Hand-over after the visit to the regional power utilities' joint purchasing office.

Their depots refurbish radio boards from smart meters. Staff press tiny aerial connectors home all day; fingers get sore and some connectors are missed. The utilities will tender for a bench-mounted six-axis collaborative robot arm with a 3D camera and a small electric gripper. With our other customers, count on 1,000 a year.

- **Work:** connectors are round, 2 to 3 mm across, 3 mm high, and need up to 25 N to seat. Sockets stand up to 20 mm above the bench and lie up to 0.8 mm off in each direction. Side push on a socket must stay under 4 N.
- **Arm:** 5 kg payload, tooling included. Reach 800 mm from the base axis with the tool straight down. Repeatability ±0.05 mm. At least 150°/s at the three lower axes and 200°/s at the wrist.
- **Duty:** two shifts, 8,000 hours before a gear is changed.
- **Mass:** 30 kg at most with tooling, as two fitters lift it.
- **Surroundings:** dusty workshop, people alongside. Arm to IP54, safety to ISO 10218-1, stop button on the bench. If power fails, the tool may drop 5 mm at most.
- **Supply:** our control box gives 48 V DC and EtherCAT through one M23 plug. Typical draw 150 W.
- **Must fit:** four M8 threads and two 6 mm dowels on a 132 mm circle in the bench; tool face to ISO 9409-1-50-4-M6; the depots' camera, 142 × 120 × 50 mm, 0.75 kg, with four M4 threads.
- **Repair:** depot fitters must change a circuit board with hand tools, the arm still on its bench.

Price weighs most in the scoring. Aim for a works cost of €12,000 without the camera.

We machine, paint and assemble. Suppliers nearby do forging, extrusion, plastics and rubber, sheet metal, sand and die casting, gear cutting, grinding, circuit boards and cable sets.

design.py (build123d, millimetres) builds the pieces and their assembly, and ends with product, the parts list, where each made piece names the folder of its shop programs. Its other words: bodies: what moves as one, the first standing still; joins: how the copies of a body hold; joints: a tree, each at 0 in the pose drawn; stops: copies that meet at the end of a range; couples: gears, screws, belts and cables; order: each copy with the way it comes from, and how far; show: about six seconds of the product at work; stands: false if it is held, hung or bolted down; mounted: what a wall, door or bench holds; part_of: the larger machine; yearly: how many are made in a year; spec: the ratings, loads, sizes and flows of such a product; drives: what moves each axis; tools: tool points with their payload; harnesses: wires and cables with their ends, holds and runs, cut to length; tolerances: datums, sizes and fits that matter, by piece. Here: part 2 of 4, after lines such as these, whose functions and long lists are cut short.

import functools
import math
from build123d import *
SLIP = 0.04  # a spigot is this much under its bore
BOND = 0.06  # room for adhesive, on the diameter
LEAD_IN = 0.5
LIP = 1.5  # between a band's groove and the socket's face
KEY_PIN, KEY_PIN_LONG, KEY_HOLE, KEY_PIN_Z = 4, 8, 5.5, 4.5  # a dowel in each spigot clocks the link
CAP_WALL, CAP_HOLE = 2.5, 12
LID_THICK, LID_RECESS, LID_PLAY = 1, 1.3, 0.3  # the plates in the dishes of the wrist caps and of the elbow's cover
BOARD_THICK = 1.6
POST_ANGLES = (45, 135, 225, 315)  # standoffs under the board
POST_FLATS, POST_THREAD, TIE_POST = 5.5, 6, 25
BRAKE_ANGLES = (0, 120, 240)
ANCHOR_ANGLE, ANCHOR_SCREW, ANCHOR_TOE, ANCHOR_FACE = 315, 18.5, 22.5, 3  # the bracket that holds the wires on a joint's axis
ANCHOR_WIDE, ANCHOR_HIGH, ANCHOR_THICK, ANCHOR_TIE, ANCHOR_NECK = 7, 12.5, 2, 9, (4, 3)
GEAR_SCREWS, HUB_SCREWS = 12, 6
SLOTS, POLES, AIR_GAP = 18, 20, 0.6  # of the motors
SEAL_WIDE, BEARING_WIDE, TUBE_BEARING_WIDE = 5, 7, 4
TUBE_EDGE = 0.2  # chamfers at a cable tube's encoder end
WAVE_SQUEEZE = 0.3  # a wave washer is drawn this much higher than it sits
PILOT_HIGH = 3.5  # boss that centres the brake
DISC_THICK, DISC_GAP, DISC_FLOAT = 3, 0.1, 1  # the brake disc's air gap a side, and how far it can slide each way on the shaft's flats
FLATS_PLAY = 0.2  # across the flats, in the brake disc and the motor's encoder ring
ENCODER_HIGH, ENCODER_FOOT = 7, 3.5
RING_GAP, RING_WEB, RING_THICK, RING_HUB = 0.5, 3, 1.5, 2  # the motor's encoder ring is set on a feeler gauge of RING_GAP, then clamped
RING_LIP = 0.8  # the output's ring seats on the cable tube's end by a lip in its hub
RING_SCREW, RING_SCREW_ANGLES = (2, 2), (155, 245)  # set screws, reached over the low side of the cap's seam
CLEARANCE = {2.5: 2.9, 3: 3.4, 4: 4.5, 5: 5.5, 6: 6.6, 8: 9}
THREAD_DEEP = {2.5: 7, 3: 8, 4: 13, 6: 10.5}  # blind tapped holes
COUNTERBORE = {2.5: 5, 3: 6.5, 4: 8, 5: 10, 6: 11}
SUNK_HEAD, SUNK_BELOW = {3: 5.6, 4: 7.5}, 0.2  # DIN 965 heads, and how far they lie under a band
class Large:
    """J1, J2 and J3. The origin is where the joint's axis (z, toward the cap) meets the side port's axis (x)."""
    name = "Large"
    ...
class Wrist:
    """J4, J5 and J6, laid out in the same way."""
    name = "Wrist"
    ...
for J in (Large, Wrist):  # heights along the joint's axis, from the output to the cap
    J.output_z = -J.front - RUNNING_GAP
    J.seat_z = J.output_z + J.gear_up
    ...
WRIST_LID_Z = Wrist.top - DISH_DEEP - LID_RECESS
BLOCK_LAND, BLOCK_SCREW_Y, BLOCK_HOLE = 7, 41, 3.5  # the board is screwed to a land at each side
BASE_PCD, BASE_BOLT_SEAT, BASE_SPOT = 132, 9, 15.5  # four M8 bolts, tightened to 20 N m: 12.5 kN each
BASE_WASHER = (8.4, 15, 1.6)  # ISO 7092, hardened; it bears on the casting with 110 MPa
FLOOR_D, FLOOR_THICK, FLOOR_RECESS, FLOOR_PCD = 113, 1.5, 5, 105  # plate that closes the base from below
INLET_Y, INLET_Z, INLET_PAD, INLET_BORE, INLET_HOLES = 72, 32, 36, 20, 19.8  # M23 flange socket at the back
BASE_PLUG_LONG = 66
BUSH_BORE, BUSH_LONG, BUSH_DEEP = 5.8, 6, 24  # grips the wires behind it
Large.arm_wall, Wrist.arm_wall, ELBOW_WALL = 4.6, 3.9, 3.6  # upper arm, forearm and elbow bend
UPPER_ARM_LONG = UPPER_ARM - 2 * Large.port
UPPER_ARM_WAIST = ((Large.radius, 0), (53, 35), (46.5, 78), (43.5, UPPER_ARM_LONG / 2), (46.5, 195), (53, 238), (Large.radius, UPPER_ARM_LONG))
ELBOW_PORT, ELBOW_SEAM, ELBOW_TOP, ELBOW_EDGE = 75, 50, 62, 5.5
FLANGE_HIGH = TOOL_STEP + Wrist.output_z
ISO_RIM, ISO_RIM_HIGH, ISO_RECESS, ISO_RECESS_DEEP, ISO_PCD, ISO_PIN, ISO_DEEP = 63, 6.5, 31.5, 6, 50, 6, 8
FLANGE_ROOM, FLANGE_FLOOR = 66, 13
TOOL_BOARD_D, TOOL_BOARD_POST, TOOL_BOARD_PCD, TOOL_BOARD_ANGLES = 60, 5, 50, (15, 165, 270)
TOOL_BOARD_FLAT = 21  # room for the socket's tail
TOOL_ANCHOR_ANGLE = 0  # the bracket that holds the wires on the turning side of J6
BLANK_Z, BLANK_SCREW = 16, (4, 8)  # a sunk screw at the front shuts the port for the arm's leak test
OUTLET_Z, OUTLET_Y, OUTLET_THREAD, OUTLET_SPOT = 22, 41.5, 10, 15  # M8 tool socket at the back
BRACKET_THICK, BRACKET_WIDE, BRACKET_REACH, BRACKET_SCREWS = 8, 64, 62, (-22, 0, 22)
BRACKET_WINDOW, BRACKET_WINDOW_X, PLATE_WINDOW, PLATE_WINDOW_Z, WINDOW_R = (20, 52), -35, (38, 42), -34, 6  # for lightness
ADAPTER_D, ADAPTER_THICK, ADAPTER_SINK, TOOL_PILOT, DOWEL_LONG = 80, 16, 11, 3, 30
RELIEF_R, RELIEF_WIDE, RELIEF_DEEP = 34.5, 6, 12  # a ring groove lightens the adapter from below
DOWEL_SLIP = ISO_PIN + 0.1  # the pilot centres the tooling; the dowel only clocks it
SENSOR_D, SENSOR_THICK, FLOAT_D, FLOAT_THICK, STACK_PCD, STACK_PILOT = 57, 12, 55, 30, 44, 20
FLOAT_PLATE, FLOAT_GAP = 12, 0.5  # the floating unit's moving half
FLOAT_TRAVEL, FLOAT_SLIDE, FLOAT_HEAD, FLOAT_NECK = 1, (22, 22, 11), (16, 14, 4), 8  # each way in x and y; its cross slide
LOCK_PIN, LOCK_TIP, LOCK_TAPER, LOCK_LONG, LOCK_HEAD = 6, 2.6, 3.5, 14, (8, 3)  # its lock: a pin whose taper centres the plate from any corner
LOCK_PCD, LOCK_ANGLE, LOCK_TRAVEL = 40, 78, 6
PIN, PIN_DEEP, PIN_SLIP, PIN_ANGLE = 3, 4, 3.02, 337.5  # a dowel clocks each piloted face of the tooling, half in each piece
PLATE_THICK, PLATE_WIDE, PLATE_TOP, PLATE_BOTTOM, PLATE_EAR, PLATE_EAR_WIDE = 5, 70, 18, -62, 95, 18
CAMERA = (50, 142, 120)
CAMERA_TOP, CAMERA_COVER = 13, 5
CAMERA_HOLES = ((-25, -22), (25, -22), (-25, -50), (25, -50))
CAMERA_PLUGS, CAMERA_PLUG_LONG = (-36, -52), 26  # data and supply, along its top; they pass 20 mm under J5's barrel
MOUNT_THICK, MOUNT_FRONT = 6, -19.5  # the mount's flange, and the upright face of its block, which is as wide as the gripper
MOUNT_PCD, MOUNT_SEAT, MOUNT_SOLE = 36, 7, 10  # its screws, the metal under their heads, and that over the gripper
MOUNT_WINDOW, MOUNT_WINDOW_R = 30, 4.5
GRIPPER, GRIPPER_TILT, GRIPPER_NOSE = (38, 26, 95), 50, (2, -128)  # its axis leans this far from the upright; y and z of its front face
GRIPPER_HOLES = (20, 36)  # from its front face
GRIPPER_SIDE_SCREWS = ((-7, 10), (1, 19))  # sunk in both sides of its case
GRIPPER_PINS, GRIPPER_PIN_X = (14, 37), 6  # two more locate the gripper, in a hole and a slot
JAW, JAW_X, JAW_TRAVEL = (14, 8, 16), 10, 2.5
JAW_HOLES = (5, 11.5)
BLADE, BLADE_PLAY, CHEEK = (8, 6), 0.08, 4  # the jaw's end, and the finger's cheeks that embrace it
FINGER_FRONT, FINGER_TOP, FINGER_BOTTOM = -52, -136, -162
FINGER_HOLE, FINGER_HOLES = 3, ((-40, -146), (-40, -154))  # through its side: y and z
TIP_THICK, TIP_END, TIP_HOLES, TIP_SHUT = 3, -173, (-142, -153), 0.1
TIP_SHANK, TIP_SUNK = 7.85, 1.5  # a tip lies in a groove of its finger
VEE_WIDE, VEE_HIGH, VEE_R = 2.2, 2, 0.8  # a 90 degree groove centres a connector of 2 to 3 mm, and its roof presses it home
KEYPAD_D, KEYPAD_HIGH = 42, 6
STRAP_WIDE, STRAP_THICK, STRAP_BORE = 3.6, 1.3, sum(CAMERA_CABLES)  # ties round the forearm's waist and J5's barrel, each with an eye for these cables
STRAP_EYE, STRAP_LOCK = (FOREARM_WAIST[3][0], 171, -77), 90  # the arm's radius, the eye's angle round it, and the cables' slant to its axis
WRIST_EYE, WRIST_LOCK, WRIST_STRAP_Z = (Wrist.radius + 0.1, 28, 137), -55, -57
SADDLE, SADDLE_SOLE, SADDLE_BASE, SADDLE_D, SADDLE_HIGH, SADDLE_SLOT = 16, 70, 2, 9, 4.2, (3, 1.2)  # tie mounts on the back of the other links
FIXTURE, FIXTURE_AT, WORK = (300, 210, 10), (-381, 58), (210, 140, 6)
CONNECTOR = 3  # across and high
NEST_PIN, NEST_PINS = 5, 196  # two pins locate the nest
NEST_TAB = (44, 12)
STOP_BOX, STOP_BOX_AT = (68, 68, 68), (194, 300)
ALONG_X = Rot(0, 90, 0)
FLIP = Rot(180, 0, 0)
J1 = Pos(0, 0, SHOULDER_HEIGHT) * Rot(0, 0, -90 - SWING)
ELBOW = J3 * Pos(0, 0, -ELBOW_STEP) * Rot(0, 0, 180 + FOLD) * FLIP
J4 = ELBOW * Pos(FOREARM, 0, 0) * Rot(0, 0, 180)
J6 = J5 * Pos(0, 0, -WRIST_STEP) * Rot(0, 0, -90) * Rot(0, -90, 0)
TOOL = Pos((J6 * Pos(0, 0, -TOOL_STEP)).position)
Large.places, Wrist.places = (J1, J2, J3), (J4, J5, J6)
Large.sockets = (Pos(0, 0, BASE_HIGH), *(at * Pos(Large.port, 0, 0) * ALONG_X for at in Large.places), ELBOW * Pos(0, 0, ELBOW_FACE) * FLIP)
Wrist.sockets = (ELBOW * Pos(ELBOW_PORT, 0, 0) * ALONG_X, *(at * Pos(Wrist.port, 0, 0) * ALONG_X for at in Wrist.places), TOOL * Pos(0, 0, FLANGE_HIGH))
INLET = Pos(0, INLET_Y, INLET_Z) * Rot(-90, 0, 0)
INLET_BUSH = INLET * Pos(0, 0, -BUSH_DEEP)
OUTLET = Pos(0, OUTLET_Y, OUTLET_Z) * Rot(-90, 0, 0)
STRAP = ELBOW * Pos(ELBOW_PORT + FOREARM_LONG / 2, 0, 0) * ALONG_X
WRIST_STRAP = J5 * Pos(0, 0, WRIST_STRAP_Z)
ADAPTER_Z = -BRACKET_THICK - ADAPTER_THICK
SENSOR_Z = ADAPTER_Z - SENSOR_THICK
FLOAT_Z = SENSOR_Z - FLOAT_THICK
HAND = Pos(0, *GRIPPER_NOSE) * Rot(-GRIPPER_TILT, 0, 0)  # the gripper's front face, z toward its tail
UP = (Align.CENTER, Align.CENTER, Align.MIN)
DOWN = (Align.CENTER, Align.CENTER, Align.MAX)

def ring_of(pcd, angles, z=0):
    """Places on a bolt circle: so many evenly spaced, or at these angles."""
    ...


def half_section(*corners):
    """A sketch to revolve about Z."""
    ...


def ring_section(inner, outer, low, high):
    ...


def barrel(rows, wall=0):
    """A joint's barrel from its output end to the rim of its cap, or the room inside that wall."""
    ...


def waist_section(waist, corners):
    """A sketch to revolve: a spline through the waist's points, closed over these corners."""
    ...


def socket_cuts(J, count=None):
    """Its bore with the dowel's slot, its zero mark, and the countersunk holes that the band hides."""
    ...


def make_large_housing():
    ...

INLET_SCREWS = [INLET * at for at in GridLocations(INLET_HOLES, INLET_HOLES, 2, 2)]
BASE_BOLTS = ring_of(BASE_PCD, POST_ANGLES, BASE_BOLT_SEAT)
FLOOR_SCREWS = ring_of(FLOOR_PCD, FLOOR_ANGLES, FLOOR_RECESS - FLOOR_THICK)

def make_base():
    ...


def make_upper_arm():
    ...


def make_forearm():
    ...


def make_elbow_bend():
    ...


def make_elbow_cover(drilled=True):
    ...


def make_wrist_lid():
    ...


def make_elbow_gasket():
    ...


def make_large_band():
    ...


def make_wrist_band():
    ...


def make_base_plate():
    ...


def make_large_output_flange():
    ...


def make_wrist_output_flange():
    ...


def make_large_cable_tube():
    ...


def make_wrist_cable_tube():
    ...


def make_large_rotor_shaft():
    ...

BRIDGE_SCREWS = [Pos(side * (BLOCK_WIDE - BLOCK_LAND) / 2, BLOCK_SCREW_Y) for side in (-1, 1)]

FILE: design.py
# ---------------------------------------------------------------- circuit boards
ANCHOR_HOLE, TOOL_ANCHOR_HOLE = ring_of(2 * ANCHOR_SCREW, (ANCHOR_ANGLE, TOOL_ANCHOR_ANGLE))


def make_cable_bracket():
    with BuildPart() as part:
        with BuildSketch(Plane.XZ) as section:
            inner = ANCHOR_FACE + ANCHOR_THICK
            Polygon((ANCHOR_FACE, 0), (ANCHOR_TOE, 0), (ANCHOR_TOE, ANCHOR_THICK), (inner, ANCHOR_THICK), (inner, ANCHOR_HIGH), (ANCHOR_FACE, ANCHOR_HIGH), align=None)
            fillet(section.vertices().sort_by_distance((inner, ANCHOR_THICK, 0))[0], ANCHOR_THICK)
            fillet(section.vertices().sort_by_distance((ANCHOR_FACE, 0, 0))[0], 2 * ANCHOR_THICK)
        extrude(amount=ANCHOR_WIDE / 2, both=True)
        with Locations([(ANCHOR_FACE, side * (ANCHOR_NECK[0] + ANCHOR_WIDE) / 2, ANCHOR_TIE) for side in (-1, 1)]):  # neck for the tie
            Box(3 * ANCHOR_THICK, ANCHOR_WIDE, ANCHOR_NECK[1], mode=Mode.SUBTRACT)
        with Locations((ANCHOR_SCREW, 0, 0)):
            Hole(3.2 / 2)
    return part.part


def drive_board(J):
    """A ring round the cable tube, notched for the arm's wires (+x) and the joint's own leads (-x)."""
    with BuildPart() as part:
        with BuildSketch():
            Circle(J.board_d / 2)
            Circle(J.board_hole / 2, mode=Mode.SUBTRACT)
            with PolarLocations(J.board_d / 2, 2):
                RectangleRounded(2 * J.notch[1], J.notch[0], 3, mode=Mode.SUBTRACT)
        extrude(amount=BOARD_THICK)
        with Locations(*ring_of(J.post_pcd, POST_ANGLES), ANCHOR_HOLE):
            Hole(3.2 / 2)
        if J is Large:
            with Locations(BRIDGE_SCREWS):
                Hole(BLOCK_HOLE / 2)
    return part.part


def make_large_drive_board():
    return drive_board(Large)


def make_wrist_drive_board():
    return drive_board(Wrist)


def make_tool_board():
    with BuildPart() as part:
        Cylinder(TOOL_BOARD_D / 2, BOARD_THICK, align=UP)
        split(bisect_by=Plane.XZ.offset(-TOOL_BOARD_FLAT))
        with Locations(*ring_of(TOOL_BOARD_PCD, TOOL_BOARD_ANGLES), TOOL_ANCHOR_HOLE):
            Hole(3.2 / 2)
    return part.part


# ---------------------------------------------------------------- tool flange and tooling
ISO_SCREWS, ISO_DOWEL = ring_of(ISO_PCD, POST_ANGLES), ring_of(ISO_PCD, (90,))
BLANK = Pos(0, -Wrist.radius, BLANK_Z) * Rot(90, 0, 0)
# the mouths of the small dowels' tight holes, z outward
ADAPTER_PIN, SENSOR_PIN, MOUNT_PIN = (ring_of(STACK_PCD, (PIN_ANGLE,), z)[0] * turn for z, turn in ((ADAPTER_Z, FLIP), (SENSOR_Z, FLIP), (FLOAT_Z, Pos())))
SLOPE_PINS = [HAND * Pos(GRIPPER_PIN_X, -GRIPPER[1] / 2, z) * Rot(-90, 0, 0) for z in GRIPPER_PINS]


def tool_flange_outline():
    """From the tool face: its recess, the rim and body, the band's seat, and the socket with the board's room."""
    band_z, lip_z = FLANGE_HIGH - Wrist.collar, FLANGE_HIGH - LIP
    return ([(0, ISO_RECESS_DEEP), (ISO_RECESS / 2, ISO_RECESS_DEEP), (ISO_RECESS / 2, 0, LEAD_IN)],
            [(ISO_RIM / 2, 0, LEAD_IN), (ISO_RIM / 2, ISO_RIM_HIGH), (Wrist.radius, ISO_RIM_HIGH, 1.5), (Wrist.radius, band_z)],
            [(Wrist.band_seat, band_z), (Wrist.band_seat, lip_z), (Wrist.lip, lip_z), (Wrist.lip, FLANGE_HIGH)],
            [(Wrist.spigot / 2, FLANGE_HIGH, LEAD_IN), (Wrist.spigot / 2, FLANGE_HIGH - Wrist.socket), (FLANGE_ROOM / 2, FLANGE_HIGH - Wrist.socket), (FLANGE_ROOM / 2, FLANGE_FLOOR), (0, FLANGE_FLOOR)])


def make_tool_flange():
    with BuildPart() as part:
        revolve(half_section(*sum(tool_flange_outline(), [])), Axis.Z)
        with Locations((0, 0, FLANGE_HIGH)):
            add(socket_cuts(Wrist), mode=Mode.SUBTRACT)
        with Locations(ISO_SCREWS):
            Cylinder(6 / 2, THREAD_DEEP[6], align=UP, mode=Mode.SUBTRACT)
        with Locations(ISO_DOWEL):
            Cylinder(ISO_PIN / 2, ISO_DEEP, align=UP, mode=Mode.SUBTRACT)
        with Locations(ring_of(TOOL_BOARD_PCD, TOOL_BOARD_ANGLES, FLANGE_FLOOR)):
            Cylinder(3 / 2, THREAD_DEEP[3], align=DOWN, mode=Mode.SUBTRACT)
        with Locations(OUTLET):
            Cylinder(OUTLET_SPOT / 2, 3, align=UP, mode=Mode.SUBTRACT)
            Cylinder(OUTLET_THREAD / 2, 12, align=DOWN, mode=Mode.SUBTRACT)
        with Locations(BLANK):
            CounterSinkHole(BLANK_SCREW[0] / 2, SUNK_HEAD[BLANK_SCREW[0]] / 2 + SUNK_BELOW, 12, 90)
    return part.part


BRACKET_END = [Pos(-BRACKET_REACH, y, -BRACKET_THICK / 2) * Rot(0, -90, 0) for y in BRACKET_SCREWS]


def bracket_outline():
    with BuildSketch() as sketch:
        Circle(BRACKET_WIDE / 2)
        Rectangle(BRACKET_REACH, BRACKET_WIDE, align=(Align.MAX, Align.CENTER))
    return sketch.sketch


def bracket_window():
    with BuildSketch() as sketch:
        with Locations((BRACKET_WINDOW_X, 0)):
            RectangleRounded(*BRACKET_WINDOW, WINDOW_R)
    return sketch.sketch


def make_camera_bracket():
    """A plate on the tool face; the adapter's pilot passes through it into the ISO 9409-1 recess."""
    with BuildPart() as part:
        extrude(bracket_outline(), amount=-BRACKET_THICK)
        extrude(bracket_window(), amount=-BRACKET_THICK, mode=Mode.SUBTRACT)
        Hole(ISO_RECESS / 2)
        with Locations(ISO_SCREWS):
            Hole(CLEARANCE[6] / 2)
        with Locations(ISO_DOWEL):
            Hole(DOWEL_SLIP / 2)
        with Locations(BRACKET_END):
            Cylinder(4 / 2, THREAD_DEEP[4], align=DOWN, mode=Mode.SUBTRACT)
    return part.part


def sensor_adapter_outline():
    pilot = (ISO_RECESS - SLIP) / 2
    return ([(ADAPTER_D / 2, ADAPTER_Z, 1), (ADAPTER_D / 2, -BRACKET_THICK, LEAD_IN), (pilot, -BRACKET_THICK), (pilot, TOOL_PILOT, LEAD_IN)],
            [(STACK_PILOT / 2, ADAPTER_Z, LEAD_IN), (STACK_PILOT / 2, TOOL_PILOT)])


SENSOR_SCREWS = ring_of(STACK_PCD, (0, 180, 270), ADAPTER_Z) + ring_of(STACK_PCD - 14, (90,), ADAPTER_Z)  # one stands in from the dowel, and clocks the sensor


def make_sensor_adapter():
    outside, inside = sensor_adapter_outline()
    with BuildPart() as part:
        revolve(half_section(*outside, *inside[::-1]), Axis.Z)
        with BuildSketch(Plane.XY.offset(ADAPTER_Z)):
            Circle(RELIEF_R + RELIEF_WIDE / 2)
            Circle(RELIEF_R - RELIEF_WIDE / 2, mode=Mode.SUBTRACT)
        extrude(amount=RELIEF_DEEP, mode=Mode.SUBTRACT)
        with Locations([Pos(0, 0, ADAPTER_Z) * at * FLIP for at in ISO_SCREWS]):
            CounterBoreHole(CLEARANCE[6] / 2, COUNTERBORE[6] / 2, ADAPTER_SINK)
        with Locations(ISO_DOWEL):
            Hole(DOWEL_SLIP / 2)
        with Locations(SENSOR_SCREWS):
            Cylinder(4 / 2, THREAD_DEEP[4], align=UP, mode=Mode.SUBTRACT)
        with Locations(ADAPTER_PIN):
            Hole(PIN / 2, PIN_DEEP)
    return part.part


def camera_plate_outline():
    with BuildSketch() as sketch:
        ear_top = PLATE_BOTTOM + PLATE_EAR_WIDE
        Polygon((-PLATE_EAR, PLATE_BOTTOM), (PLATE_WIDE / 2, PLATE_BOTTOM), (PLATE_WIDE / 2, PLATE_TOP), (-PLATE_WIDE / 2, PLATE_TOP), (-PLATE_WIDE / 2, ear_top), (-PLATE_EAR, ear_top), align=None)
        fillet(sketch.vertices(), 8)
    return sketch.sketch


def plate_window():
    with BuildSketch() as sketch:
        with Locations((0, PLATE_WINDOW_Z)):
            RectangleRounded(*PLATE_WINDOW, WINDOW_R)
    return sketch.sketch


PLATE_EAR_HOLE = (-PLATE_EAR + PLATE_EAR_WIDE / 2, PLATE_BOTTOM + PLATE_EAR_WIDE / 2)


def make_camera_plate():
    """Drawn flat, with the camera's side on z = 0."""
    with BuildPart() as part:
        extrude(camera_plate_outline(), amount=PLATE_THICK)
        extrude(plate_window(), amount=PLATE_THICK, mode=Mode.SUBTRACT)
        with Locations(*CAMERA_HOLES, PLATE_EAR_HOLE):
            Hole(CLEARANCE[4] / 2)
        with Locations([Pos(y, -BRACKET_THICK / 2) * FLIP for y in BRACKET_SCREWS]):
            CounterSinkHole(CLEARANCE[4] / 2, SUNK_HEAD[4] / 2 + SUNK_BELOW, counter_sink_angle=90)
    return part.part


def on_hand(y, z):
    """A point of the gripper's frame, as y and z of the tool's."""
    return tuple((HAND * Pos(0, y, z)).position)[1:]


MOUNT_SCREWS = [HAND * Pos(0, -GRIPPER[1] / 2, z) * Rot(-90, 0, 0) for z in GRIPPER_HOLES]
MOUNT_TOE, MOUNT_HEEL = on_hand(-GRIPPER[1] / 2, 4), on_hand(-GRIPPER[1] / 2, GRIPPER_HOLES[1] + 10)
MOUNT_BOLTS = [at * FLIP for at in ring_of(MOUNT_PCD, POST_ANGLES, FLOAT_Z - MOUNT_SEAT)]


def mount_window():
    """Seen from the side: its floor follows the gripper's seat."""
    half, roof, (y, z) = MOUNT_WINDOW / 2, FLOAT_Z - MOUNT_SEAT - 1, on_hand(-GRIPPER[1] / 2 - MOUNT_SOLE, 0)
    with BuildSketch(Plane.YZ) as sketch:
        Polygon(*[(u, z + (u - y) / math.tan(math.radians(GRIPPER_TILT))) for u in (-half, half)], (half, roof), (-half, roof), align=None)
        fillet(sketch.vertices(), MOUNT_WINDOW_R)
    return sketch.sketch


def make_gripper_mount():
    """A round flange on a hollow block, whose slanted sole carries the gripper."""
    flange_z = FLOAT_Z - MOUNT_THICK
    with BuildPart() as part:
        with BuildSketch(Plane.YZ):
            Polygon((MOUNT_FRONT, flange_z), (MOUNT_FRONT, MOUNT_TOE[1]), MOUNT_TOE, MOUNT_HEEL, (MOUNT_HEEL[0], flange_z), align=None)
        extrude(amount=GRIPPER[0] / 2, both=True)
        with Locations((0, 0, FLOAT_Z)):
            Cylinder(FLOAT_D / 2, FLOAT_Z - MOUNT_TOE[1], align=DOWN, mode=Mode.INTERSECT)
            Cylinder(FLOAT_D / 2, MOUNT_THICK, align=DOWN)
            Hole(STACK_PILOT / 2, TOOL_PILOT)
        extrude(mount_window(), amount=FLOAT_D, both=True, mode=Mode.SUBTRACT)
        with Locations(MOUNT_BOLTS):
            Hole(CLEARANCE[4] / 2, MOUNT_SEAT)
            Cylinder(COUNTERBORE[4] / 2, FLOAT_D, align=UP, mode=Mode.SUBTRACT)
        with Locations(MOUNT_SCREWS):
            Cylinder(4 / 2, THREAD_DEEP[4], align=DOWN, mode=Mode.SUBTRACT)
        with Locations(MOUNT_PIN, *SLOPE_PINS):
            Hole(PIN / 2, PIN_DEEP)
    return part.part


FINGER_SCREWS = [HAND * Pos(0, -JAW[1] / 2, -z) * Rot(-90, 0, 0) for z in JAW_HOLES]
FINGER_SIDE = [Pos(JAW[0] / 2, *at) * ALONG_X for at in FINGER_HOLES]
TIP_INNER = JAW_TRAVEL + TIP_SHUT - JAW_X  # the gripping edge
TIP_SCREWS = [Pos(0, FINGER_FRONT, z) * Rot(90, 0, 0) for z in TIP_HOLES]


def finger_outline():
    """Seen from the side: it embraces the slanted jaw and ends in an upright face."""
    with BuildSketch() as sketch:
        with BuildLine():
            seat, front = -JAW[1] / 2, FINGER_FRONT - TIP_SUNK
            heel, back = on_hand(seat + CHEEK, -1), on_hand(seat - 11, -1)
            slope = math.tan(math.radians(GRIPPER_TILT))
            knee, toe = (back[0] - (back[1] - FINGER_TOP) * slope, FINGER_TOP), (heel[0] - (heel[1] - FINGER_BOTTOM) * slope, FINGER_BOTTOM)
            Polyline(heel, back, knee, (front, FINGER_TOP), (front, FINGER_BOTTOM), toe, close=True)
        make_face()
        fillet(sketch.vertices().sort_by_distance((*knee, 0))[0], 8)
    return sketch.sketch


def make_finger():
    with BuildPart() as part:
        extrude(Plane.YZ * finger_outline(), amount=JAW[0] / 2, both=True)
        with Locations(FINGER_SCREWS[0], TIP_SCREWS[0]):  # grooves for the jaw and the tip
            Box(BLADE[0] + BLADE_PLAY, 120, 2 * CHEEK, align=UP, mode=Mode.SUBTRACT)
        with Locations(FINGER_SCREWS + TIP_SCREWS):
            Cylinder(3 / 2, THREAD_DEEP[3], align=DOWN, mode=Mode.SUBTRACT)
        with Locations(FINGER_SIDE):
            Hole(FINGER_HOLE / 2)
    return part.part


def finger_tip_outline():
    with BuildSketch() as sketch:
        half, knee = TIP_SHANK / 2, FINGER_BOTTOM - 0.5
        Polygon((TIP_INNER, TIP_END), (TIP_INNER + TIP_THICK, TIP_END), (half, knee), (half, FINGER_TOP), (-half, FINGER_TOP), (-half, knee), (TIP_INNER, knee - 4), align=None)
        fillet(sketch.vertices().filter_by(lambda v: v.Y > TIP_END + 1), 1.5)
    return sketch.sketch


def make_finger_tip():
    with BuildPart() as part:
        extrude(finger_tip_outline(), amount=TIP_THICK / 2, both=True)
        with Locations([(0, z) for z in TIP_HOLES]):
            Hole(CLEARANCE[3] / 2)
        with BuildSketch(Plane.XZ.offset(-TIP_END)) as vee:
            with Locations((TIP_INNER, 0)):
                RegularPolygon(VEE_WIDE / 2, 4)
            fillet(vee.vertices().sort_by(Axis.X)[-1], VEE_R)
        extrude(amount=-VEE_HIGH, mode=Mode.SUBTRACT)
    return part.part


# ---------------------------------------------------------------- standard parts
@functools.cache
def make_cap_screw(d, length):
    """ISO 4762."""
    head, key = {2.5: (4.5, 2), 3: (5.5, 2.5), 4: (7, 3), 5: (8.5, 4), 6: (10, 5), 8: (13, 6)}[d]
    with BuildPart() as part:
        revolve(half_section((0, -length), (d / 2, -length, 0.12 * d), (d / 2, 0), (head / 2, 0), (head / 2, d, 0.09 * d), (0, d)), Axis.Z)
        with BuildSketch(Plane.XY.offset(d)):
            RegularPolygon(key / 2, 6, major_radius=False)
        extrude(amount=-0.55 * d, mode=Mode.SUBTRACT)
    return part.part


@functools.cache
def make_sunk_screw(d, length):
    """DIN 965, from the top of its head."""
    with BuildPart() as part:
        revolve(half_section((0, -length), (d / 2, -length, 0.12 * d), (d / 2, (d - SUNK_HEAD[d]) / 2), (SUNK_HEAD[d] / 2, 0), (0, 0)), Axis.Z)
        with BuildSketch():
            RegularPolygon(d / 3, 6, major_radius=False)
        extrude(amount=-0.4 * d, mode=Mode.SUBTRACT)
    return part.part


@functools.cache
def make_button_screw():
    """ISO 7380 M3 x 8."""
    with BuildPart() as part:
        revolve(half_section((0, -8), (1.5, -8, 0.35), (1.5, 0), (2.85, 0), (2.85, 0.4), (2.2, 1.2), (1.3, 1.65), (0, 1.65)), Axis.Z)
        with BuildSketch(Plane.XY.offset(1.65)):
            RegularPolygon(1, 6, major_radius=False)
        extrude(amount=-1.1, mode=Mode.SUBTRACT)
    return part.part


@functools.cache
def make_lock_nut():
    """ISO 10511 M3."""
    with BuildPart() as part:
        with BuildSketch():
            RegularPolygon(5.5 / 2, 6, major_radius=False, rotation=30)
        extrude(amount=2.4)
        Cylinder(2.6, 4, align=UP)
        Hole(3 / 2)
    return part.part


@functools.cache
def make_standoff(length):
    with BuildPart() as part:
        with BuildSketch():
            RegularPolygon(POST_FLATS / 2, 6, major_radius=False, rotation=30)
        extrude(amount=length)
        with Locations((0, 0, length)):
            Cylinder(3 / 2, min(POST_THREAD, length - 1), align=DOWN, mode=Mode.SUBTRACT)
        Cylinder(3 / 2, POST_THREAD, align=DOWN)
    return part.part


def make_dowel(d, length):
    """ISO 2338."""
    with BuildPart() as part:
        revolve(half_section((0, 0), (d / 2, 0, d / 10), (d / 2, length, d / 10), (0, length)), Axis.Z)
    return part.part


def make_set_screw(d, length):
    """ISO 4026."""
    with BuildPart() as part:
        revolve(half_section((0, -length), (d / 2, -length, 0.12 * d), (d / 2, 0), (0, 0)), Axis.Z)
        with BuildSketch():
            RegularPolygon(0.225 * d, 6, major_radius=False)
        extrude(amount=-0.4 * d, mode=Mode.SUBTRACT)
    return part.part


@functools.cache
def make_bearing_ring(bore, outside, wide, outer):
    pitch, ball = (bore + outside) / 2, (outside - bore) / 4
    low, high = (pitch + 0.6 * ball, outside) if outer else (bore, pitch - 0.6 * ball)
    with BuildPart() as part:
        with BuildSketch(Plane.XZ) as section:
            with Locations(((low + high) / 4, wide / 2)):
                Rectangle((high - low) / 2, wide)
            chamfer(section.vertices(), 0.04 * wide)
            with Locations((pitch / 2, wide / 2)):  # the balls' groove
                Circle(0.52 * ball, mode=Mode.SUBTRACT)
        revolve(axis=Axis.Z)
    return part.part


@functools.cache
def make_bearing_balls(bore, outside, wide):
    pitch, ball = (bore + outside) / 2, (outside - bore) / 4
    with BuildPart() as part:
        revolve(ring_section(pitch - 0.35 * ball, pitch + 0.35 * ball, wide / 2 - 0.2 * ball, wide / 2 + 0.6 * ball), Axis.Z)  # cage
        with Locations(ring_of(pitch, min(int(0.6 * math.pi * pitch / ball), 22), wide / 2)):
            Sphere(ball / 2)
    return part.part


def make_table_bolt():
    """The part of an M8 x 25 cap screw that stands above the table"""
    with BuildPart() as part:
        add(make_cap_screw(8, 25))
        split(bisect_by=Plane.XY.offset(-BASE_BOLT_SEAT - BASE_WASHER[2]))
    return part.part


def make_table_washer():
    with BuildPart() as part:
        revolve(ring_section(*BASE_WASHER[:2], 0, BASE_WASHER[2]), Axis.Z)
    return part.part


@functools.cache
def make_wave_washer(J):
    outside, bore, thick, high = J.wave
    turns, wave = [math.radians(a) for a in range(0, 360, 10)], (high + WAVE_SQUEEZE - thick) / 2
    edges = [Edge.make_spline([(d / 2 * math.cos(a), d / 2 * math.sin(a), wave + wave * math.cos(3 * a)) for a in turns], periodic=True) for d in (bore, outside)]
    with BuildPart() as part:
        extrude(Face.make_surface_from_curves(*edges), amount=thick, dir=(0, 0, 1))
    return part.part


@functools.cache
def make_seal(J):
    outer, lip = J.seal / 2 + 0.05, J.spigot / 2 - 0.15
    with BuildPart() as part:
        revolve(half_section((lip + 0.8, 0), (outer, 0), (outer, SEAL_WIDE, 0.4), (outer - 1.6, SEAL_WIDE), (outer - 1.6, 1.5), (lip + 2, 1.5),
                             (lip + 1.6, SEAL_WIDE - 0.7), (lip + 0.5, SEAL_WIDE - 0.7), (lip, SEAL_WIDE - 1.5)), Axis.Z)
    return part.part


# ---------------------------------------------------------------- bought units of a joint
@functools.cache
def make_gear_case(J):
    """Circular spline and the outer race of the crossed roller bearing."""
    with BuildPart() as part:
        body, flange_z, pocket, bore = (J.gear_body - SLIP) / 2, J.seat_z - J.gear_flange_t, J.output_d / 2 + 0.45, J.gear_shaft / 2 + 0.45
        revolve(half_section((pocket, J.output_z + 3), (body, J.output_z + 3, 0.8), (body, flange_z), (J.gear_flange / 2, flange_z), (J.gear_flange / 2, J.seat_z), (body, J.seat_z),
                             (body, J.gear_end_z, 0.8), (bore, J.gear_end_z), (bore, J.seat_z - 2), (pocket, J.seat_z - 2)), Axis.Z)
        with Locations(ring_of(J.gear_pcd, GEAR_SCREWS, J.seat_z)):
            Hole(CLEARANCE[J.gear_screw[0]] / 2, J.gear_flange_t)
    return part.part


@functools.cache
def make_gear_output(J):
    """Flexspline and inner race."""
    with BuildPart() as part:
        bore = J.gear_shaft / 2 + 0.45
        revolve(half_section((bore, J.output_z), ((J.output_d - SLIP) / 2, J.output_z, LEAD_IN), ((J.output_d - SLIP) / 2, J.seat_z - 2.3), (bore, J.seat_z - 2.3)), Axis.Z)
        with Locations(ring_of(J.output_pcd, GEAR_SCREWS, J.output_z)):
            Cylinder(J.output_screw[0] / 2, 2.5 * J.output_screw[0], align=UP, mode=Mode.SUBTRACT)
    return part.part


@functools.cache
def make_wave_generator(J):
    with BuildPart() as part:
        collar = (J.input_d - SLIP) / 2
        revolve(half_section((J.gear_bore / 2, J.output_z - 1), (J.gear_shaft / 2, J.output_z - 1), (J.gear_shaft / 2, J.gear_end_z + 0.4), (collar, J.gear_end_z + 0.4),
                             (collar, J.input_z, LEAD_IN), (J.gear_bore / 2, J.input_z)), Axis.Z)
        with Locations(ring_of(J.input_pcd, HUB_SCREWS, J.input_z)):
            Cylinder(J.hub_screw[0] / 2, 5.3, align=DOWN, mode=Mode.SUBTRACT)
    return part.part


@functools.cache
def make_stator(J):
    with BuildPart() as part:
        revolve(ring_section(J.air_d, J.stator, 0, J.stack), Axis.Z)
        with Locations(ring_of(J.air_d, SLOTS)):  # slot mouths
            Box(2.4, 1.2, J.stack, align=UP, mode=Mode.SUBTRACT)
    return part.part


@functools.cache
def make_windings(J):
    inner, outer = J.air_d / 2 + 1.3, J.stator / 2 - J.stator_rim
    with BuildPart() as part:
        for root, end in ((0, -J.winding), (J.stack, J.stack + J.winding)):
            revolve(half_section((inner, root), (outer, root), (outer, end, 0.3 * J.winding), (inner, end, 0.3 * J.winding)), Axis.Z)
            with Locations(ring_of(inner + outer, SLOTS, end)):  # between the coils
                Box(outer - inner + 2, 0.5 + J.stator / 150, 1.5 * J.winding, mode=Mode.SUBTRACT)
    return part.part


@functools.cache
def make_rotor(J):
    outer = J.air_d - 2 * AIR_GAP
    with BuildPart() as part:
        revolve(ring_section(J.rotor_bore, outer, -2, J.stack + 2), Axis.Z)
        with Locations(ring_of(outer, POLES, -2)):  # between the magnets
            Box(0.55 * (outer - J.rotor_bore), 0.5, J.stack + 4, align=UP, mode=Mode.SUBTRACT)
    return part.part


@functools.cache
def make_brake(J):
    """Coil body, armature and counter plate, held apart by three sleeves."""
    bore, rim, disc_z = J.brake_seat / 2 + 3, J.brake / 2, J.disc_z
    with BuildPart() as part:
        revolve(half_section((J.pilot / 2, J.back_z), (rim, J.back_z), (rim, disc_z - 2.2), (rim - 0.5, disc_z - 2), (rim - 0.5, disc_z - DISC_GAP), (bore, disc_z - DISC_GAP),
                             (bore, J.back_z + PILOT_HIGH + 0.5), (J.pilot / 2, J.back_z + PILOT_HIGH + 0.5)), Axis.Z)
        with Locations(ring_of(J.brake_pcd, BRAKE_ANGLES, disc_z - 1)):
            Cylinder(J.brake_screw[0] / 2 + 0.8, 5, align=UP)
        revolve(ring_section(2 * bore, J.brake, disc_z + DISC_THICK + DISC_GAP, J.encoder_z), Axis.Z)
        with Locations(ring_of(J.brake_pcd, BRAKE_ANGLES, J.encoder_z)):
            Hole(CLEARANCE[J.brake_screw[0]] / 2)
    return part.part


def flatted(J):
    with BuildSketch(Plane.XY.offset(J.flats_z)) as sketch:
        Circle((J.brake_seat + SLIP) / 2)
        Rectangle(J.brake_flats + FLATS_PLAY, 2 * J.brake_seat, mode=Mode.INTERSECT)
    return sketch.sketch


@functools.cache
def make_brake_disc(J):
    """It slides on the shaft's flats, so that the armature clamps it against the counter plate."""
    with BuildPart() as part:
        hub, rim, low, top = J.brake_seat / 2 + 2.5, J.brake_pcd / 2 - 3, J.flats_z + DISC_FLOAT, J.disc_z + DISC_THICK
        revolve(half_section((0, low), (hub, low), (hub, J.disc_z), (rim, J.disc_z), (rim, top), (0, top)), Axis.Z)
        extrude(flatted(J), amount=J.track_z - J.flats_z, mode=Mode.SUBTRACT)
    return part.part


def motor_ring_screws(J):
    return [at * ALONG_X for at in ring_of(J.brake_flats + 2 * RING_SCREW[1], (180,), J.motor_ring_z + RING_WEB / 2)]


def output_ring_screws(J):
    return [at * ALONG_X for at in ring_of(J.tube_tail + 2 * RING_SCREW[1], RING_SCREW_ANGLES, J.encoder_z + ENCODER_HIGH)]


@functools.cache
def make_motor_ring(J):
    hub, split_r, rim = J.brake_seat / 2 + RING_HUB, J.brake_pcd / 2 - 8, J.brake_pcd / 2 - 4.2
    low, z = J.disc_z + DISC_THICK + DISC_FLOAT, J.motor_ring_z
    with BuildPart() as part:
        revolve(half_section((0, low), (hub, low), (hub, z), (rim, z), (rim, J.track_z), (split_r, J.track_z), (split_r, z + RING_WEB), (0, z + RING_WEB)), Axis.Z)
        extrude(flatted(J), amount=J.track_z - J.flats_z, mode=Mode.SUBTRACT)
        with Locations([at * Pos(0, 0, -RING_SCREW[1]) for at in motor_ring_screws(J)]):
            Cylinder(RING_SCREW[0] / 2, rim, align=UP, mode=Mode.SUBTRACT)
    return part.part


@functools.cache
def make_output_ring(J):
    bore, rim, lip, top = (J.tube_tail + SLIP) / 2, J.brake_pcd / 2 - 8.5, J.tube_bore / 2 + TUBE_EDGE, J.tube_end_z + RING_LIP
    with BuildPart() as part:
        revolve(half_section((bore, J.output_ring_z, 0.3), (rim, J.output_ring_z), (rim, J.track_z), (bore + RING_HUB, J.track_z), (bore + RING_HUB, top),
                             (lip, top, LEAD_IN), (lip, J.tube_end_z), (bore, J.tube_end_z)), Axis.Z)
        with Locations(output_ring_screws(J)):
            Cylinder(RING_SCREW[0] / 2, 3 * RING_HUB, mode=Mode.SUBTRACT)
    return part.part


@functools.cache
def make_encoder(J):
    z, room, bore = J.encoder_z, J.brake_pcd / 2 - 3.6, J.tube_tail / 2 + RING_HUB + 0.6
    with BuildPart() as part:
        revolve(half_section((room, z), (J.brake / 2, z), (J.brake / 2, z + ENCODER_HIGH), (bore, z + ENCODER_HIGH), (bore, J.track_z + RING_GAP), (room, J.track_z + RING_GAP)), Axis.Z)
        with Locations(ring_of(J.brake_pcd, BRAKE_ANGLES, z + ENCODER_HIGH)):
            CounterBoreHole(CLEARANCE[J.brake_screw[0]] / 2, 3, ENCODER_HIGH - ENCODER_FOOT)
    return part.part


# ---------------------------------------------------------------- sockets, plugs and key pad
def make_base_socket():
    with BuildPart() as part:
        with BuildSketch():
            RectangleRounded(26, 26, 3)
            with GridLocations(INLET_HOLES, INLET_HOLES, 2, 2):
                Circle(CLEARANCE[2.5] / 2, mode=Mode.SUBTRACT)
        extrude(amount=3)
        revolve(half_section((0, -10), (INLET_BORE / 2 - 0.1, -10, LEAD_IN), (INLET_BORE / 2 - 0.1, 8), (23 / 2, 8), (23 / 2, 18, LEAD_IN), (0, 18)), Axis.Z)
    return part.part


def make_inlet_bush():
    with BuildPart() as part:
        revolve(half_section((BUSH_BORE / 2, 0), (INLET_BORE / 2 + 0.15, 0, LEAD_IN), (INLET_BORE / 2 + 0.15, BUSH_LONG), (BUSH_BORE / 2, BUSH_LONG, 1)), Axis.Z)
    return part.part


def make_base_plug():
    with BuildPart() as part:
        revolve(half_section((0, 18), (23 / 2, 18), (23 / 2, 9), (14, 9, 1), (14, 27, 1), (12, 27), (12, 52, 1), (9, 52), (9, BASE_PLUG_LONG, 2), (0, BASE_PLUG_LONG)), Axis.Z)
        with BuildSketch(Plane.XY.offset(54)):  # gland nut
            RegularPolygon(11, 6, major_radius=False)
        extrude(amount=7)
        with Locations(ring_of(29, 12, 11)):  # grip
            Cylinder(1.2, 14, align=UP, mode=Mode.SUBTRACT)
    return part.part


def make_tool_socket():
    with BuildPart() as part:
        revolve(half_section((0, -9), (OUTLET_THREAD / 2, -9, LEAD_IN), (OUTLET_THREAD / 2, 0), (6.5, 0), (6.5, 3, 0.4), (4, 3), (4, -4), (0, -4)), Axis.Z)
    return part.part

def make_tool_plug():
    with BuildPart() as part:
        revolve(half_section((0, -3.5), (4, -3.5), (4, 3), (5, 3), (5, 9), (5.5, 9), (5.5, 21, 1.5), (0, 21)), Axis.Z)
        with Locations(Pos(0, 0, 15) * ALONG_X):
            Cone(4.5, 3, 20, align=UP)
    return part.part


def make_camera_plug():
    with BuildPart() as part:
        revolve(half_section((0, -7), (6, -7), (6, 0), (7, 0), (7, 10, 0.8), (5.5, 10), (5.5, 20), (3.8, CAMERA_PLUG_LONG), (0, CAMERA_PLUG_LONG)), Axis.Z)
    return part.part


def make_key_pad():
    with BuildPart() as part:
        revolve(half_section((0, 0), (KEYPAD_D / 2, 0), (KEYPAD_D / 2 - 1.5, KEYPAD_HIGH - 0.8), (0, KEYPAD_HIGH - 0.8)), Axis.Z)
        with Locations(Pos(), *ring_of(25, 4)):
            Cylinder(4.5, KEYPAD_HIGH, align=UP)
    return part.part


# ---------------------------------------------------------------- bought tooling
FLOAT_ANGLES = (22.5, 112.5, 202.5, 292.5)
SENSOR_SOCKET = Rot(0, 0, 35) * Pos(0, SENSOR_D / 2 + 2, SENSOR_Z + SENSOR_THICK / 2) * Rot(-90, 0, 0)  # M5
GRIPPER_SOCKET = Pos(GRIPPER[0] / 2 + 3.5, 0, 45) * Rot(GRIPPER_TILT, 135, 0)
FLOAT_SEAM = FLOAT_Z + FLOAT_PLATE + FLOAT_GAP
FLOAT_MIDDLE = Pos(0, 0, (FLOAT_SEAM + SENSOR_Z) / 2)
LOCK = ring_of(LOCK_PCD, (LOCK_ANGLE,), FLOAT_SEAM - LOCK_TRAVEL)[0]  # the pin's tip, locked
LOCK_SOCKET = FLOAT_MIDDLE * Pos(0, FLOAT_D / 2 + 2, 0) * Rot(-90, 0, 0)  # M5


def sunk_head(d):
    """What is open of a counterbore with a socket screw in it."""
    with BuildSketch() as sketch:
        Circle(d / 2)
        Circle(0.4 * d, mode=Mode.SUBTRACT)
        RegularPolygon(0.2 * d, 6)
    return sketch.sketch


def make_force_sensor():
    with BuildPart() as part:
        pilot = (STACK_PILOT - SLIP) / 2
        revolve(half_section((0, ADAPTER_Z + 2.5), (pilot, ADAPTER_Z + 2.5, LEAD_IN), (pilot, ADAPTER_Z), (SENSOR_D / 2, ADAPTER_Z, LEAD_IN), (SENSOR_D / 2, SENSOR_Z, LEAD_IN),
                             (STACK_PILOT / 2, SENSOR_Z), (STACK_PILOT / 2, SENSOR_Z + TOOL_PILOT), (0, SENSOR_Z + TOOL_PILOT)), Axis.Z)
        with Locations([at * Pos(0, 0, -SENSOR_THICK) * FLIP for at in SENSOR_SCREWS]):
            CounterBoreHole(CLEARANCE[4] / 2, COUNTERBORE[4] / 2, 4.5)
        with Locations(ring_of(STACK_PCD, FLOAT_ANGLES, SENSOR_Z)):
            Cylinder(4 / 2, 9, align=UP, mode=Mode.SUBTRACT)
        with Locations(ADAPTER_PIN):
            Cylinder(PIN_SLIP / 2, PIN_DEEP + 0.5, align=UP, mode=Mode.SUBTRACT)
        with Locations(SENSOR_PIN):
            Hole(PIN / 2, PIN_DEEP)
        with Locations(SENSOR_SOCKET):
            Cylinder(3.5, 4, align=DOWN)
    return part.part


def make_floating_unit():
    """The case, in which the cross slide runs along x."""
    with BuildPart() as part:
        pilot, r = (STACK_PILOT - SLIP) / 2, FLOAT_D / 2
        revolve(half_section((0, SENSOR_Z + 2.5), (pilot, SENSOR_Z + 2.5, LEAD_IN), (pilot, SENSOR_Z), (r, SENSOR_Z, 1), (r, FLOAT_SEAM, LEAD_IN), (0, FLOAT_SEAM)), Axis.Z)
        with Locations([at * FLIP for at in ring_of(STACK_PCD, FLOAT_ANGLES, FLOAT_SEAM)]):
            CounterBoreHole(CLEARANCE[4] / 2, COUNTERBORE[4] / 2, SENSOR_Z - FLOAT_SEAM - 9)
        with Locations(FLOAT_MIDDLE):
            Box(FLOAT_SLIDE[0] + 2 * FLOAT_TRAVEL, FLOAT_SLIDE[1] + 2 * SLIP, FLOAT_SLIDE[2] + 2 * SLIP, mode=Mode.SUBTRACT)
            Cylinder(FLOAT_NECK / 2 + 2 * FLOAT_TRAVEL, FLOAT_THICK / 2, align=DOWN, mode=Mode.SUBTRACT)
        with Locations(SENSOR_PIN):
            Cylinder(PIN_SLIP / 2, PIN_DEEP + 0.5, align=UP, mode=Mode.SUBTRACT)
        with Locations(LOCK * Pos(0, 0, LOCK_LONG - LOCK_HEAD[1])):
            Cylinder(LOCK_PIN / 2, LOCK_LONG, align=DOWN, mode=Mode.SUBTRACT)
            Cylinder(LOCK_HEAD[0] / 2 + 0.25, LOCK_HEAD[1] + LOCK_TRAVEL, align=UP, mode=Mode.SUBTRACT)
        with Locations(LOCK_SOCKET):
            Cylinder(3.5, 4, align=DOWN)
    return part.part


def make_floating_lock():
    r, head, neck = (LOCK_PIN - SLIP) / 2, LOCK_HEAD[0] / 2, LOCK_LONG - LOCK_HEAD[1]
    with BuildPart() as part:
        revolve(half_section((0, 0), (LOCK_TIP / 2, 0), (r, LOCK_TAPER), (r, neck), (head, neck), (head, LOCK_LONG), (0, LOCK_LONG)), Axis.Z)
    return part.part


def make_floating_slide():
    """The plate's head runs in it along y."""
    with BuildPart() as part:
        with Locations(FLOAT_MIDDLE):
            Box(*FLOAT_SLIDE)
            Box(FLOAT_HEAD[0] + 2 * SLIP, FLOAT_HEAD[1] + 2 * FLOAT_TRAVEL, FLOAT_HEAD[2] + 2 * SLIP, mode=Mode.SUBTRACT)
            Cylinder(FLOAT_NECK / 2 + 1.5 * FLOAT_TRAVEL, FLOAT_THICK / 2, align=DOWN, mode=Mode.SUBTRACT)
    return part.part


def make_floating_plate():
    with BuildPart() as part:
        pilot, r, top = (STACK_PILOT - SLIP) / 2, FLOAT_D / 2, FLOAT_Z + FLOAT_PLATE
        revolve(half_section((0, top), (r, top, LEAD_IN), (r, FLOAT_Z, LEAD_IN), (pilot, FLOAT_Z), (pilot, FLOAT_Z - 2.5, LEAD_IN), (0, FLOAT_Z - 2.5)), Axis.Z)
        with Locations(FLOAT_MIDDLE):
            Box(*FLOAT_HEAD)
            Cylinder(FLOAT_NECK / 2, FLOAT_THICK / 2, align=DOWN)
        with Locations(ring_of(STACK_PCD, FLOAT_ANGLES, top)):  # the case's screws go in through these
            Hole(COUNTERBORE[4] / 2, FLOAT_PLATE)
        with Locations(ring_of(MOUNT_PCD, POST_ANGLES, top)):
            Hole(4 / 2, FLOAT_PLATE)
        with Locations(MOUNT_PIN):
            Cylinder(PIN_SLIP / 2, PIN_DEEP + 0.5, align=UP, mode=Mode.SUBTRACT)
        with Locations(LOCK * Pos(0, 0, -0.5)):
            Cylinder(LOCK_PIN / 2, FLOAT_PLATE, align=UP, mode=Mode.SUBTRACT)
        with BuildSketch(Plane(ring_of(FLOAT_D, (235,), top - FLOAT_PLATE / 2)[0] * ALONG_X)):  # a sunk screw in its rim
            add(sunk_head(6))
        extrude(amount=-1.5, mode=Mode.SUBTRACT)
    return part.part


def make_gripper():
    with BuildPart() as part:
        Box(*GRIPPER, align=UP)
        chamfer(part.edges().filter_by(Axis.Z), 2)
        with BuildSketch(Plane.YZ):  # the jaws' guide
            Rectangle(JAW[1] + 0.1, 2, align=(Align.CENTER, Align.MIN))
            with Locations((0, 4)):
                Rectangle(JAW[1] + 6.1, 4.1)
        extrude(amount=JAW_X + JAW[0] / 2, both=True, mode=Mode.SUBTRACT)
        Box(2 * (JAW_X - JAW_TRAVEL) - JAW[0], JAW[1] + 8, 7, align=UP)
        with Locations([Pos(0, GRIPPER[1] / 2, z) * Rot(-90, 0, 0) for z in GRIPPER_HOLES]):
            CounterBoreHole(CLEARANCE[4] / 2, COUNTERBORE[4] / 2, GRIPPER[1] - 17)
        with BuildSketch(Plane.XZ.offset(GRIPPER[1] / 2)):  # for the dowels
            with Locations((GRIPPER_PIN_X, GRIPPER_PINS[0])):
                Circle(PIN_SLIP / 2)
            with Locations((GRIPPER_PIN_X, GRIPPER_PINS[1])):
                SlotCenterToCenter(1, PIN_SLIP, rotation=90)
        extrude(amount=-PIN_DEEP - 0.5, mode=Mode.SUBTRACT)
        with BuildSketch(*(Plane.YZ.offset(side * GRIPPER[0] / 2) for side in (-1, 1))):
            with Locations(*GRIPPER_SIDE_SCREWS):
                add(sunk_head(5))
        extrude(amount=1.5, both=True, mode=Mode.SUBTRACT)
        with Locations(GRIPPER_SOCKET):
            Cylinder(3.5, 9, align=DOWN)
    return part.part


def make_jaw():
    with BuildPart() as part:
        with Locations((0, 0, 2)):
            Box(JAW[0], JAW[1], 2.5, align=DOWN)
            Box(JAW[0], JAW[1] + 6, 4, align=UP)
        with Locations((0, (BLADE[1] - JAW[1]) / 2, 0)):
            Box(*BLADE, JAW[2], align=DOWN)
        with Locations([Pos(0, 0, -z) * Rot(90, 0, 0) for z in JAW_HOLES]):
            Hole(CLEARANCE[3] / 2)
    return part.part


CAMERA_AT = Pos(-BRACKET_REACH - PLATE_THICK - CAMERA[0] / 2, 0, CAMERA_TOP)  # the middle of its top
CAMERA_SCREWS = [Pos(CAMERA[0] / 2, y, z - CAMERA_TOP) * ALONG_X for y, z in CAMERA_HOLES]
COVER_SCREWS = [Pos(1.5 - CAMERA[0] / 2, y * (CAMERA[1] / 2 - 7), z) * Rot(0, -90, 0) for y, z in ((-1, -7), (0, -7), (1, -7), (-1, -75), (1, -75))]
CAMERA_SOCKETS = [Pos(x, y, 3) for x, y in zip((-5, 3), CAMERA_PLUGS)]


def make_camera():
    thick, wide, high = CAMERA
    with BuildPart() as part:
        Box(*CAMERA, align=DOWN)
        fillet(part.edges().filter_by(Axis.X), 6)
        chamfer(part.faces().filter_by(Axis.X).edges(), 1)
        with BuildSketch(Plane.YZ.offset(-thick / 2)):  # cooling grooves and the cover's sunk screws
            with Locations((0, -35)):
                with GridLocations(5, 0, 21, 1):
                    Rectangle(2, 42)
            with Locations([(y * (wide / 2 - 7), 7 - high) for y in (-1, 0, 1)]):
                Circle(3.8)
                Circle(2.8, mode=Mode.SUBTRACT)
                RegularPolygon(1.3, 6)
        extrude(amount=1.5, mode=Mode.SUBTRACT)
        with Locations(COVER_SCREWS):
            Hole(4 / 2, 18)
            Cylinder(COUNTERBORE[4] / 2, 2, align=UP, mode=Mode.SUBTRACT)
        with BuildSketch(Plane.YZ.offset(CAMERA_COVER - thick / 2)):  # the cover's seam
            with Locations((0, -high / 2)):
                Rectangle(wide + 2, high + 2)
                RectangleRounded(wide - 1, high - 1, 5.5, mode=Mode.SUBTRACT)
        extrude(amount=0.5, mode=Mode.SUBTRACT)
        with Locations([(0, y, -high) for y in (-45, 0, 45)]):  # windows of the projector and the two lenses
            Cylinder(15, 2, align=UP, mode=Mode.SUBTRACT)
        with Locations(CAMERA_SOCKETS):
            Cylinder(7.5, 3, align=DOWN)
            Cylinder(6, 8, align=DOWN, mode=Mode.SUBTRACT)
        with Locations(CAMERA_SCREWS):
            Cylinder(4 / 2, 12, align=DOWN, mode=Mode.SUBTRACT)
    return part.part


def eye_of(radius, angle, slant):
    """The middle of a strap's eye, z along the cables."""
    return Rot(0, 0, angle) * Pos(radius + STRAP_BORE / 2 + 3, 0, 0) * Rot(-slant, 0, 0)


def strap(radius, angle, slant, lock_angle):
    with BuildPart() as part:
        revolve(ring_section(2 * radius, 2 * (radius + STRAP_THICK), -STRAP_WIDE / 2, STRAP_WIDE / 2), Axis.Z)
        with Locations(ring_of(2 * radius + 3, (lock_angle, angle))):  # its lock, and the eye's foot
            Box(2.6, 6, 6)
        with Locations(eye_of(radius, angle, slant)):
            Cylinder(STRAP_BORE / 2 + STRAP_THICK, STRAP_WIDE)
            Cylinder(STRAP_BORE / 2, STRAP_WIDE, mode=Mode.SUBTRACT)
    return part.part


def make_cable_strap():
    return strap(*STRAP_EYE, STRAP_LOCK)


def make_wrist_strap():
    return strap(*WRIST_EYE, WRIST_LOCK)


def make_tie_mount():
    """A hollow sole for a round link along x, and a boss that takes the tie either way."""
    with BuildPart() as part:
        with Locations((0, 0, SADDLE_BASE)):
            Box(SADDLE, SADDLE, 2 * SADDLE_BASE, align=DOWN)
            fillet(part.edges().filter_by(Axis.Z), 3)
            Cylinder(SADDLE_D / 2, SADDLE_HIGH - SADDLE_BASE, align=UP)
            for turn in (0, 90):
                Box(SADDLE, *SADDLE_SLOT, rotation=(0, 0, turn), align=UP, mode=Mode.SUBTRACT)
        with Locations(Pos(0, 0, -SADDLE_SOLE) * Rot(0, 90, 0)):
            Cylinder(SADDLE_SOLE, 2 * SADDLE, mode=Mode.SUBTRACT)
    return part.part


def on_skin(skin, z, angle):
    """A place on a link's skin: z outward, x along the link."""
    outward = Vector(1, 0, 0).rotate(Axis.Z, angle)
    at, normal = max(skin.find_intersection_points(Axis((0, 0, z), outward)), key=lambda hit: hit[0].dot(outward))
    return Location(Plane(at + normal * BOND, Vector(0, 0, 1) - normal * normal.Z, normal))


WRIST_SKIN, UPPER_ARM_SKIN = barrel(Wrist.rows), revolve(waist_section(UPPER_ARM_WAIST, [(0, UPPER_ARM_LONG), (0, 0)]), Axis.Z)
TIE_MOUNTS = {  # from the camera down: what each sticks to, its place, and the cables' slant to the link's axis
    "Tie mount-1": ("Wrist cap-3", J6 * on_skin(WRIST_SKIN, 47, 153), 101),
    "Tie mount-2": ("Wrist housing-3", J6 * on_skin(WRIST_SKIN, -6, 171), 200),
    "Tie mount-3": ("Wrist housing-3", J6 * on_skin(WRIST_SKIN, 2, 101), 25),
    "Tie mount-4": ("Wrist housing-1", J4 * on_skin(WRIST_SKIN, 8, 259), 141),
    "Tie mount-5": ("Upper arm-1", Large.sockets[2] * on_skin(UPPER_ARM_SKIN, 103, 18), -12),
    "Tie mount-6": ("Large housing-1", J1 * on_skin(barrel(Large.rows), -17, 157), 14),
}


# ---------------------------------------------------------------- on the table
STOP_SPLIT = 37


def make_stop_base():
    with BuildPart() as part:
        with BuildSketch():
            RectangleRounded(*STOP_BOX[:2], 5)
        extrude(amount=STOP_SPLIT)
        offset(amount=-2.5, openings=part.faces().sort_by(Axis.Z)[-1])
        with BuildSketch(Plane.XZ.offset(STOP_BOX[1] / 2)):  # cable gland
            with Locations((0, STOP_SPLIT / 2)):
                RegularPolygon(13, 6)
        extrude(amount=6)
        with Locations(Pos(0, -STOP_BOX[1] / 2 - 6, STOP_SPLIT / 2) * Rot(90, 0, 0)):
            Cone(11, 8, 14, align=UP)
    return part.part


def make_stop_lid():
    with BuildPart() as part:
        with BuildSketch(Plane.XY.offset(STOP_SPLIT)):
            RectangleRounded(*STOP_BOX[:2], 5)
        extrude(amount=STOP_BOX[2] - STOP_SPLIT)
        offset(amount=-2.5, openings=part.faces().sort_by(Axis.Z)[0])
        fillet(part.edges().group_by(Axis.Z)[-1], 2)
        with Locations((0, 0, STOP_BOX[2])):
            Hole(11)
            with GridLocations(STOP_BOX[0] - 13, STOP_BOX[1] - 13, 2, 2):  # sunk lid screws
                Hole(3, 1.5)
    return part.part


def make_stop_collar():
    with BuildPart() as part:
        revolve(half_section((0, -20), (11, -20), (11, 0), (14.5, 0), (14.5, 10, 1), (0, 10)), Axis.Z)
    return part.part


def make_stop_button():
    with BuildPart() as part:
        revolve(half_section((0, 10), (16, 10), (17, 18), (20, 19), (20, 23, 1), (12, 25), (0, 25.5)), Axis.Z)
        with Locations(ring_of(42, 18, 17)):  # ribs, to twist it free
            Cylinder(2, 8, align=UP, mode=Mode.SUBTRACT)
    return part.part


def make_fixture():
    with BuildPart() as part:
        Box(*FIXTURE, align=UP)
        with Locations((0, 0, FIXTURE[2])):
            with GridLocations(FIXTURE[0] - 30, FIXTURE[1] - 30, 2, 2):
                CounterBoreHole(CLEARANCE[6] / 2, COUNTERBORE[6] / 2, 6)
            with GridLocations(NEST_PINS, 0, 2, 1):
                add(make_dowel(NEST_PIN, 2 * WORK[2]).moved(Pos(0, 0, -WORK[2])))
    return part.part


def make_workpiece():
    """The circuit board in its nest, with screening cans and the row of sockets that the robot serves."""
    with BuildPart() as part:
        with BuildSketch():
            RectangleRounded(*WORK[:2], 8)
            with Locations((0, -WORK[1] / 2)):
                RectangleRounded(NEST_TAB[0], 2 * NEST_TAB[1], 6)
        extrude(amount=WORK[2])
        with Locations((0, 0, WORK[2])):
            with GridLocations(NEST_PINS, 0, 2, 1):
                Hole((NEST_PIN + SLIP) / 2)
        with Locations((65, -25, WORK[2]), (60, 35, WORK[2]), (-50, 35, WORK[2]), (5, 38, WORK[2])):
            Box(42, 36, 4, align=UP)
        with Locations((-25, -48, WORK[2])):
            Box(32, 18, 11, align=UP)
        with Locations((TOOL.position.X - FIXTURE_AT[0], TOOL.position.Y + FINGER_FRONT - TIP_THICK / 2 - FIXTURE_AT[1], WORK[2])):  # under the finger tips
            with GridLocations(22, 0, 5, 1):
                Cylinder(CONNECTOR / 2, CONNECTOR, align=UP)
    return part.part


# ---------------------------------------------------------------- assembly
def in_joints(J, piece, places=(Pos(),)):
    """Copies of a piece at the same places in the three joints of a size."""
    return [joint * at * piece for joint in J.places for at in places]


def level(z):
    return [Pos(0, 0, z)]


def gear_screws(J):
    return [at * FLIP for at in ring_of(J.gear_pcd, GEAR_SCREWS, J.seat_z - J.gear_flange_t)]


def output_screws(J):
    return [at * FLIP for at in ring_of(J.output_pcd, GEAR_SCREWS, J.output_head_z)]


# each output stands as the socket that it is screwed into
Large.outputs = [Large.sockets[k] * Pos(0, 0, -Large.output_z) for k in (0, 1, 4)]
Wrist.outputs = [Wrist.sockets[k] * Pos(0, 0, -Wrist.output_z) for k in (2, 3, 4)]
PLATE = Location(Plane.YZ.offset(-BRACKET_REACH - PLATE_THICK))
SIDES = (Pos(JAW_X, 0, 0), Pos(-JAW_X, 0, 0))
STOP = Pos(*STOP_BOX_AT)
TOOL_BOARD_Z = FLANGE_FLOOR + TOOL_BOARD_POST
ANCHORS = [*(at * Pos(0, 0, J.board_z + BOARD_THICK) * Rot(0, 0, ANCHOR_ANGLE) for J in (Large, Wrist) for at in J.places),
           TOOL * Pos(0, 0, TOOL_BOARD_Z + BOARD_THICK) * Rot(0, 0, TOOL_ANCHOR_ANGLE)]
KEYPAD = J6 * Pos(0, 0, WRIST_LID_Z + LID_THICK)

if __name__ == "__main__":
    large_flange, wrist_flange, large_tube, wrist_tube = make_large_output_flange(), make_wrist_output_flange(), make_large_cable_tube(), make_wrist_cable_tube()
    large_band, wrist_band, wrist_lid = make_large_band(), make_wrist_band(), make_wrist_lid()
    cable_bracket, tie_mount, jaw, finger, finger_tip = make_cable_bracket(), make_tie_mount(), make_jaw(), make_finger(), make_finger_tip()
    link_dowel, small_dowel, ring_screw = make_dowel(KEY_PIN, KEY_PIN_LONG), make_dowel(PIN, 2 * PIN_DEEP), make_set_screw(*RING_SCREW)
    assembly = Compound(children=[
        Pos() * make_base(),  # Base-1
        Pos(0, 0, FLOOR_RECESS - FLOOR_THICK) * make_base_plate(),  # Base plate-1
        *[at * FLIP * make_cap_screw(3, 6) for at in FLOOR_SCREWS],  # Base plate screw
        *[at * make_table_washer() for at in BASE_BOLTS],  # Table washer
        *[at * Pos(0, 0, BASE_WASHER[2]) * make_table_bolt() for at in BASE_BOLTS],  # Table bolt
        INLET_BUSH * make_inlet_bush(),  # Inlet bush-1
        INLET * make_base_socket(),  # Base socket-1
        *[at * Pos(0, 0, 3) * make_cap_screw(2.5, 8) for at in INLET_SCREWS],  # Base socket screw
        INLET * make_base_plug(),  # Base plug-1
        Large.sockets[2] * make_upper_arm(),  # Upper arm-1
        ELBOW * make_elbow_bend(),  # Elbow bend-1
        ELBOW * Pos(0, 0, ELBOW_SEAM) * make_elbow_gasket(),  # Elbow gasket-1
        ELBOW * make_elbow_cover(),  # Elbow cover-1
        *[ELBOW * at * make_cap_screw(3, 8) for at in ring_of(Large.post_pcd, POST_ANGLES, ELBOW_SEAM + CAP_WALL)],  # Elbow cover screw
        Wrist.sockets[0] * make_forearm(),  # Forearm-1
        STRAP * make_cable_strap(),  # Cable strap-1
        WRIST_STRAP * make_wrist_strap(),  # Wrist strap-1
        *[at * tie_mount for _, at, _ in TIE_MOUNTS.values()],  # Tie mount
        *in_joints(Large, make_large_housing()),  # Large housing
        *in_joints(Large, make_gear_case(Large)),  # Large reducer case
        *[at * make_gear_output(Large) for at in Large.outputs],  # Large reducer output
        *in_joints(Large, make_wave_generator(Large)),  # Large wave generator
        *in_joints(Large, make_cap_screw(*Large.gear_screw), gear_screws(Large)),  # Large reducer screw
        *in_joints(Large, make_large_rotor_shaft()),  # Large rotor shaft
        *in_joints(Large, make_cap_screw(*Large.hub_screw), ring_of(Large.input_pcd, HUB_SCREWS, Large.hub_z)),  # Large hub screw
        *in_joints(Large, make_rotor(Large), level(Large.stack_z)),  # Large rotor
        *in_joints(Large, make_stator(Large), level(Large.stack_z)),  # Large stator
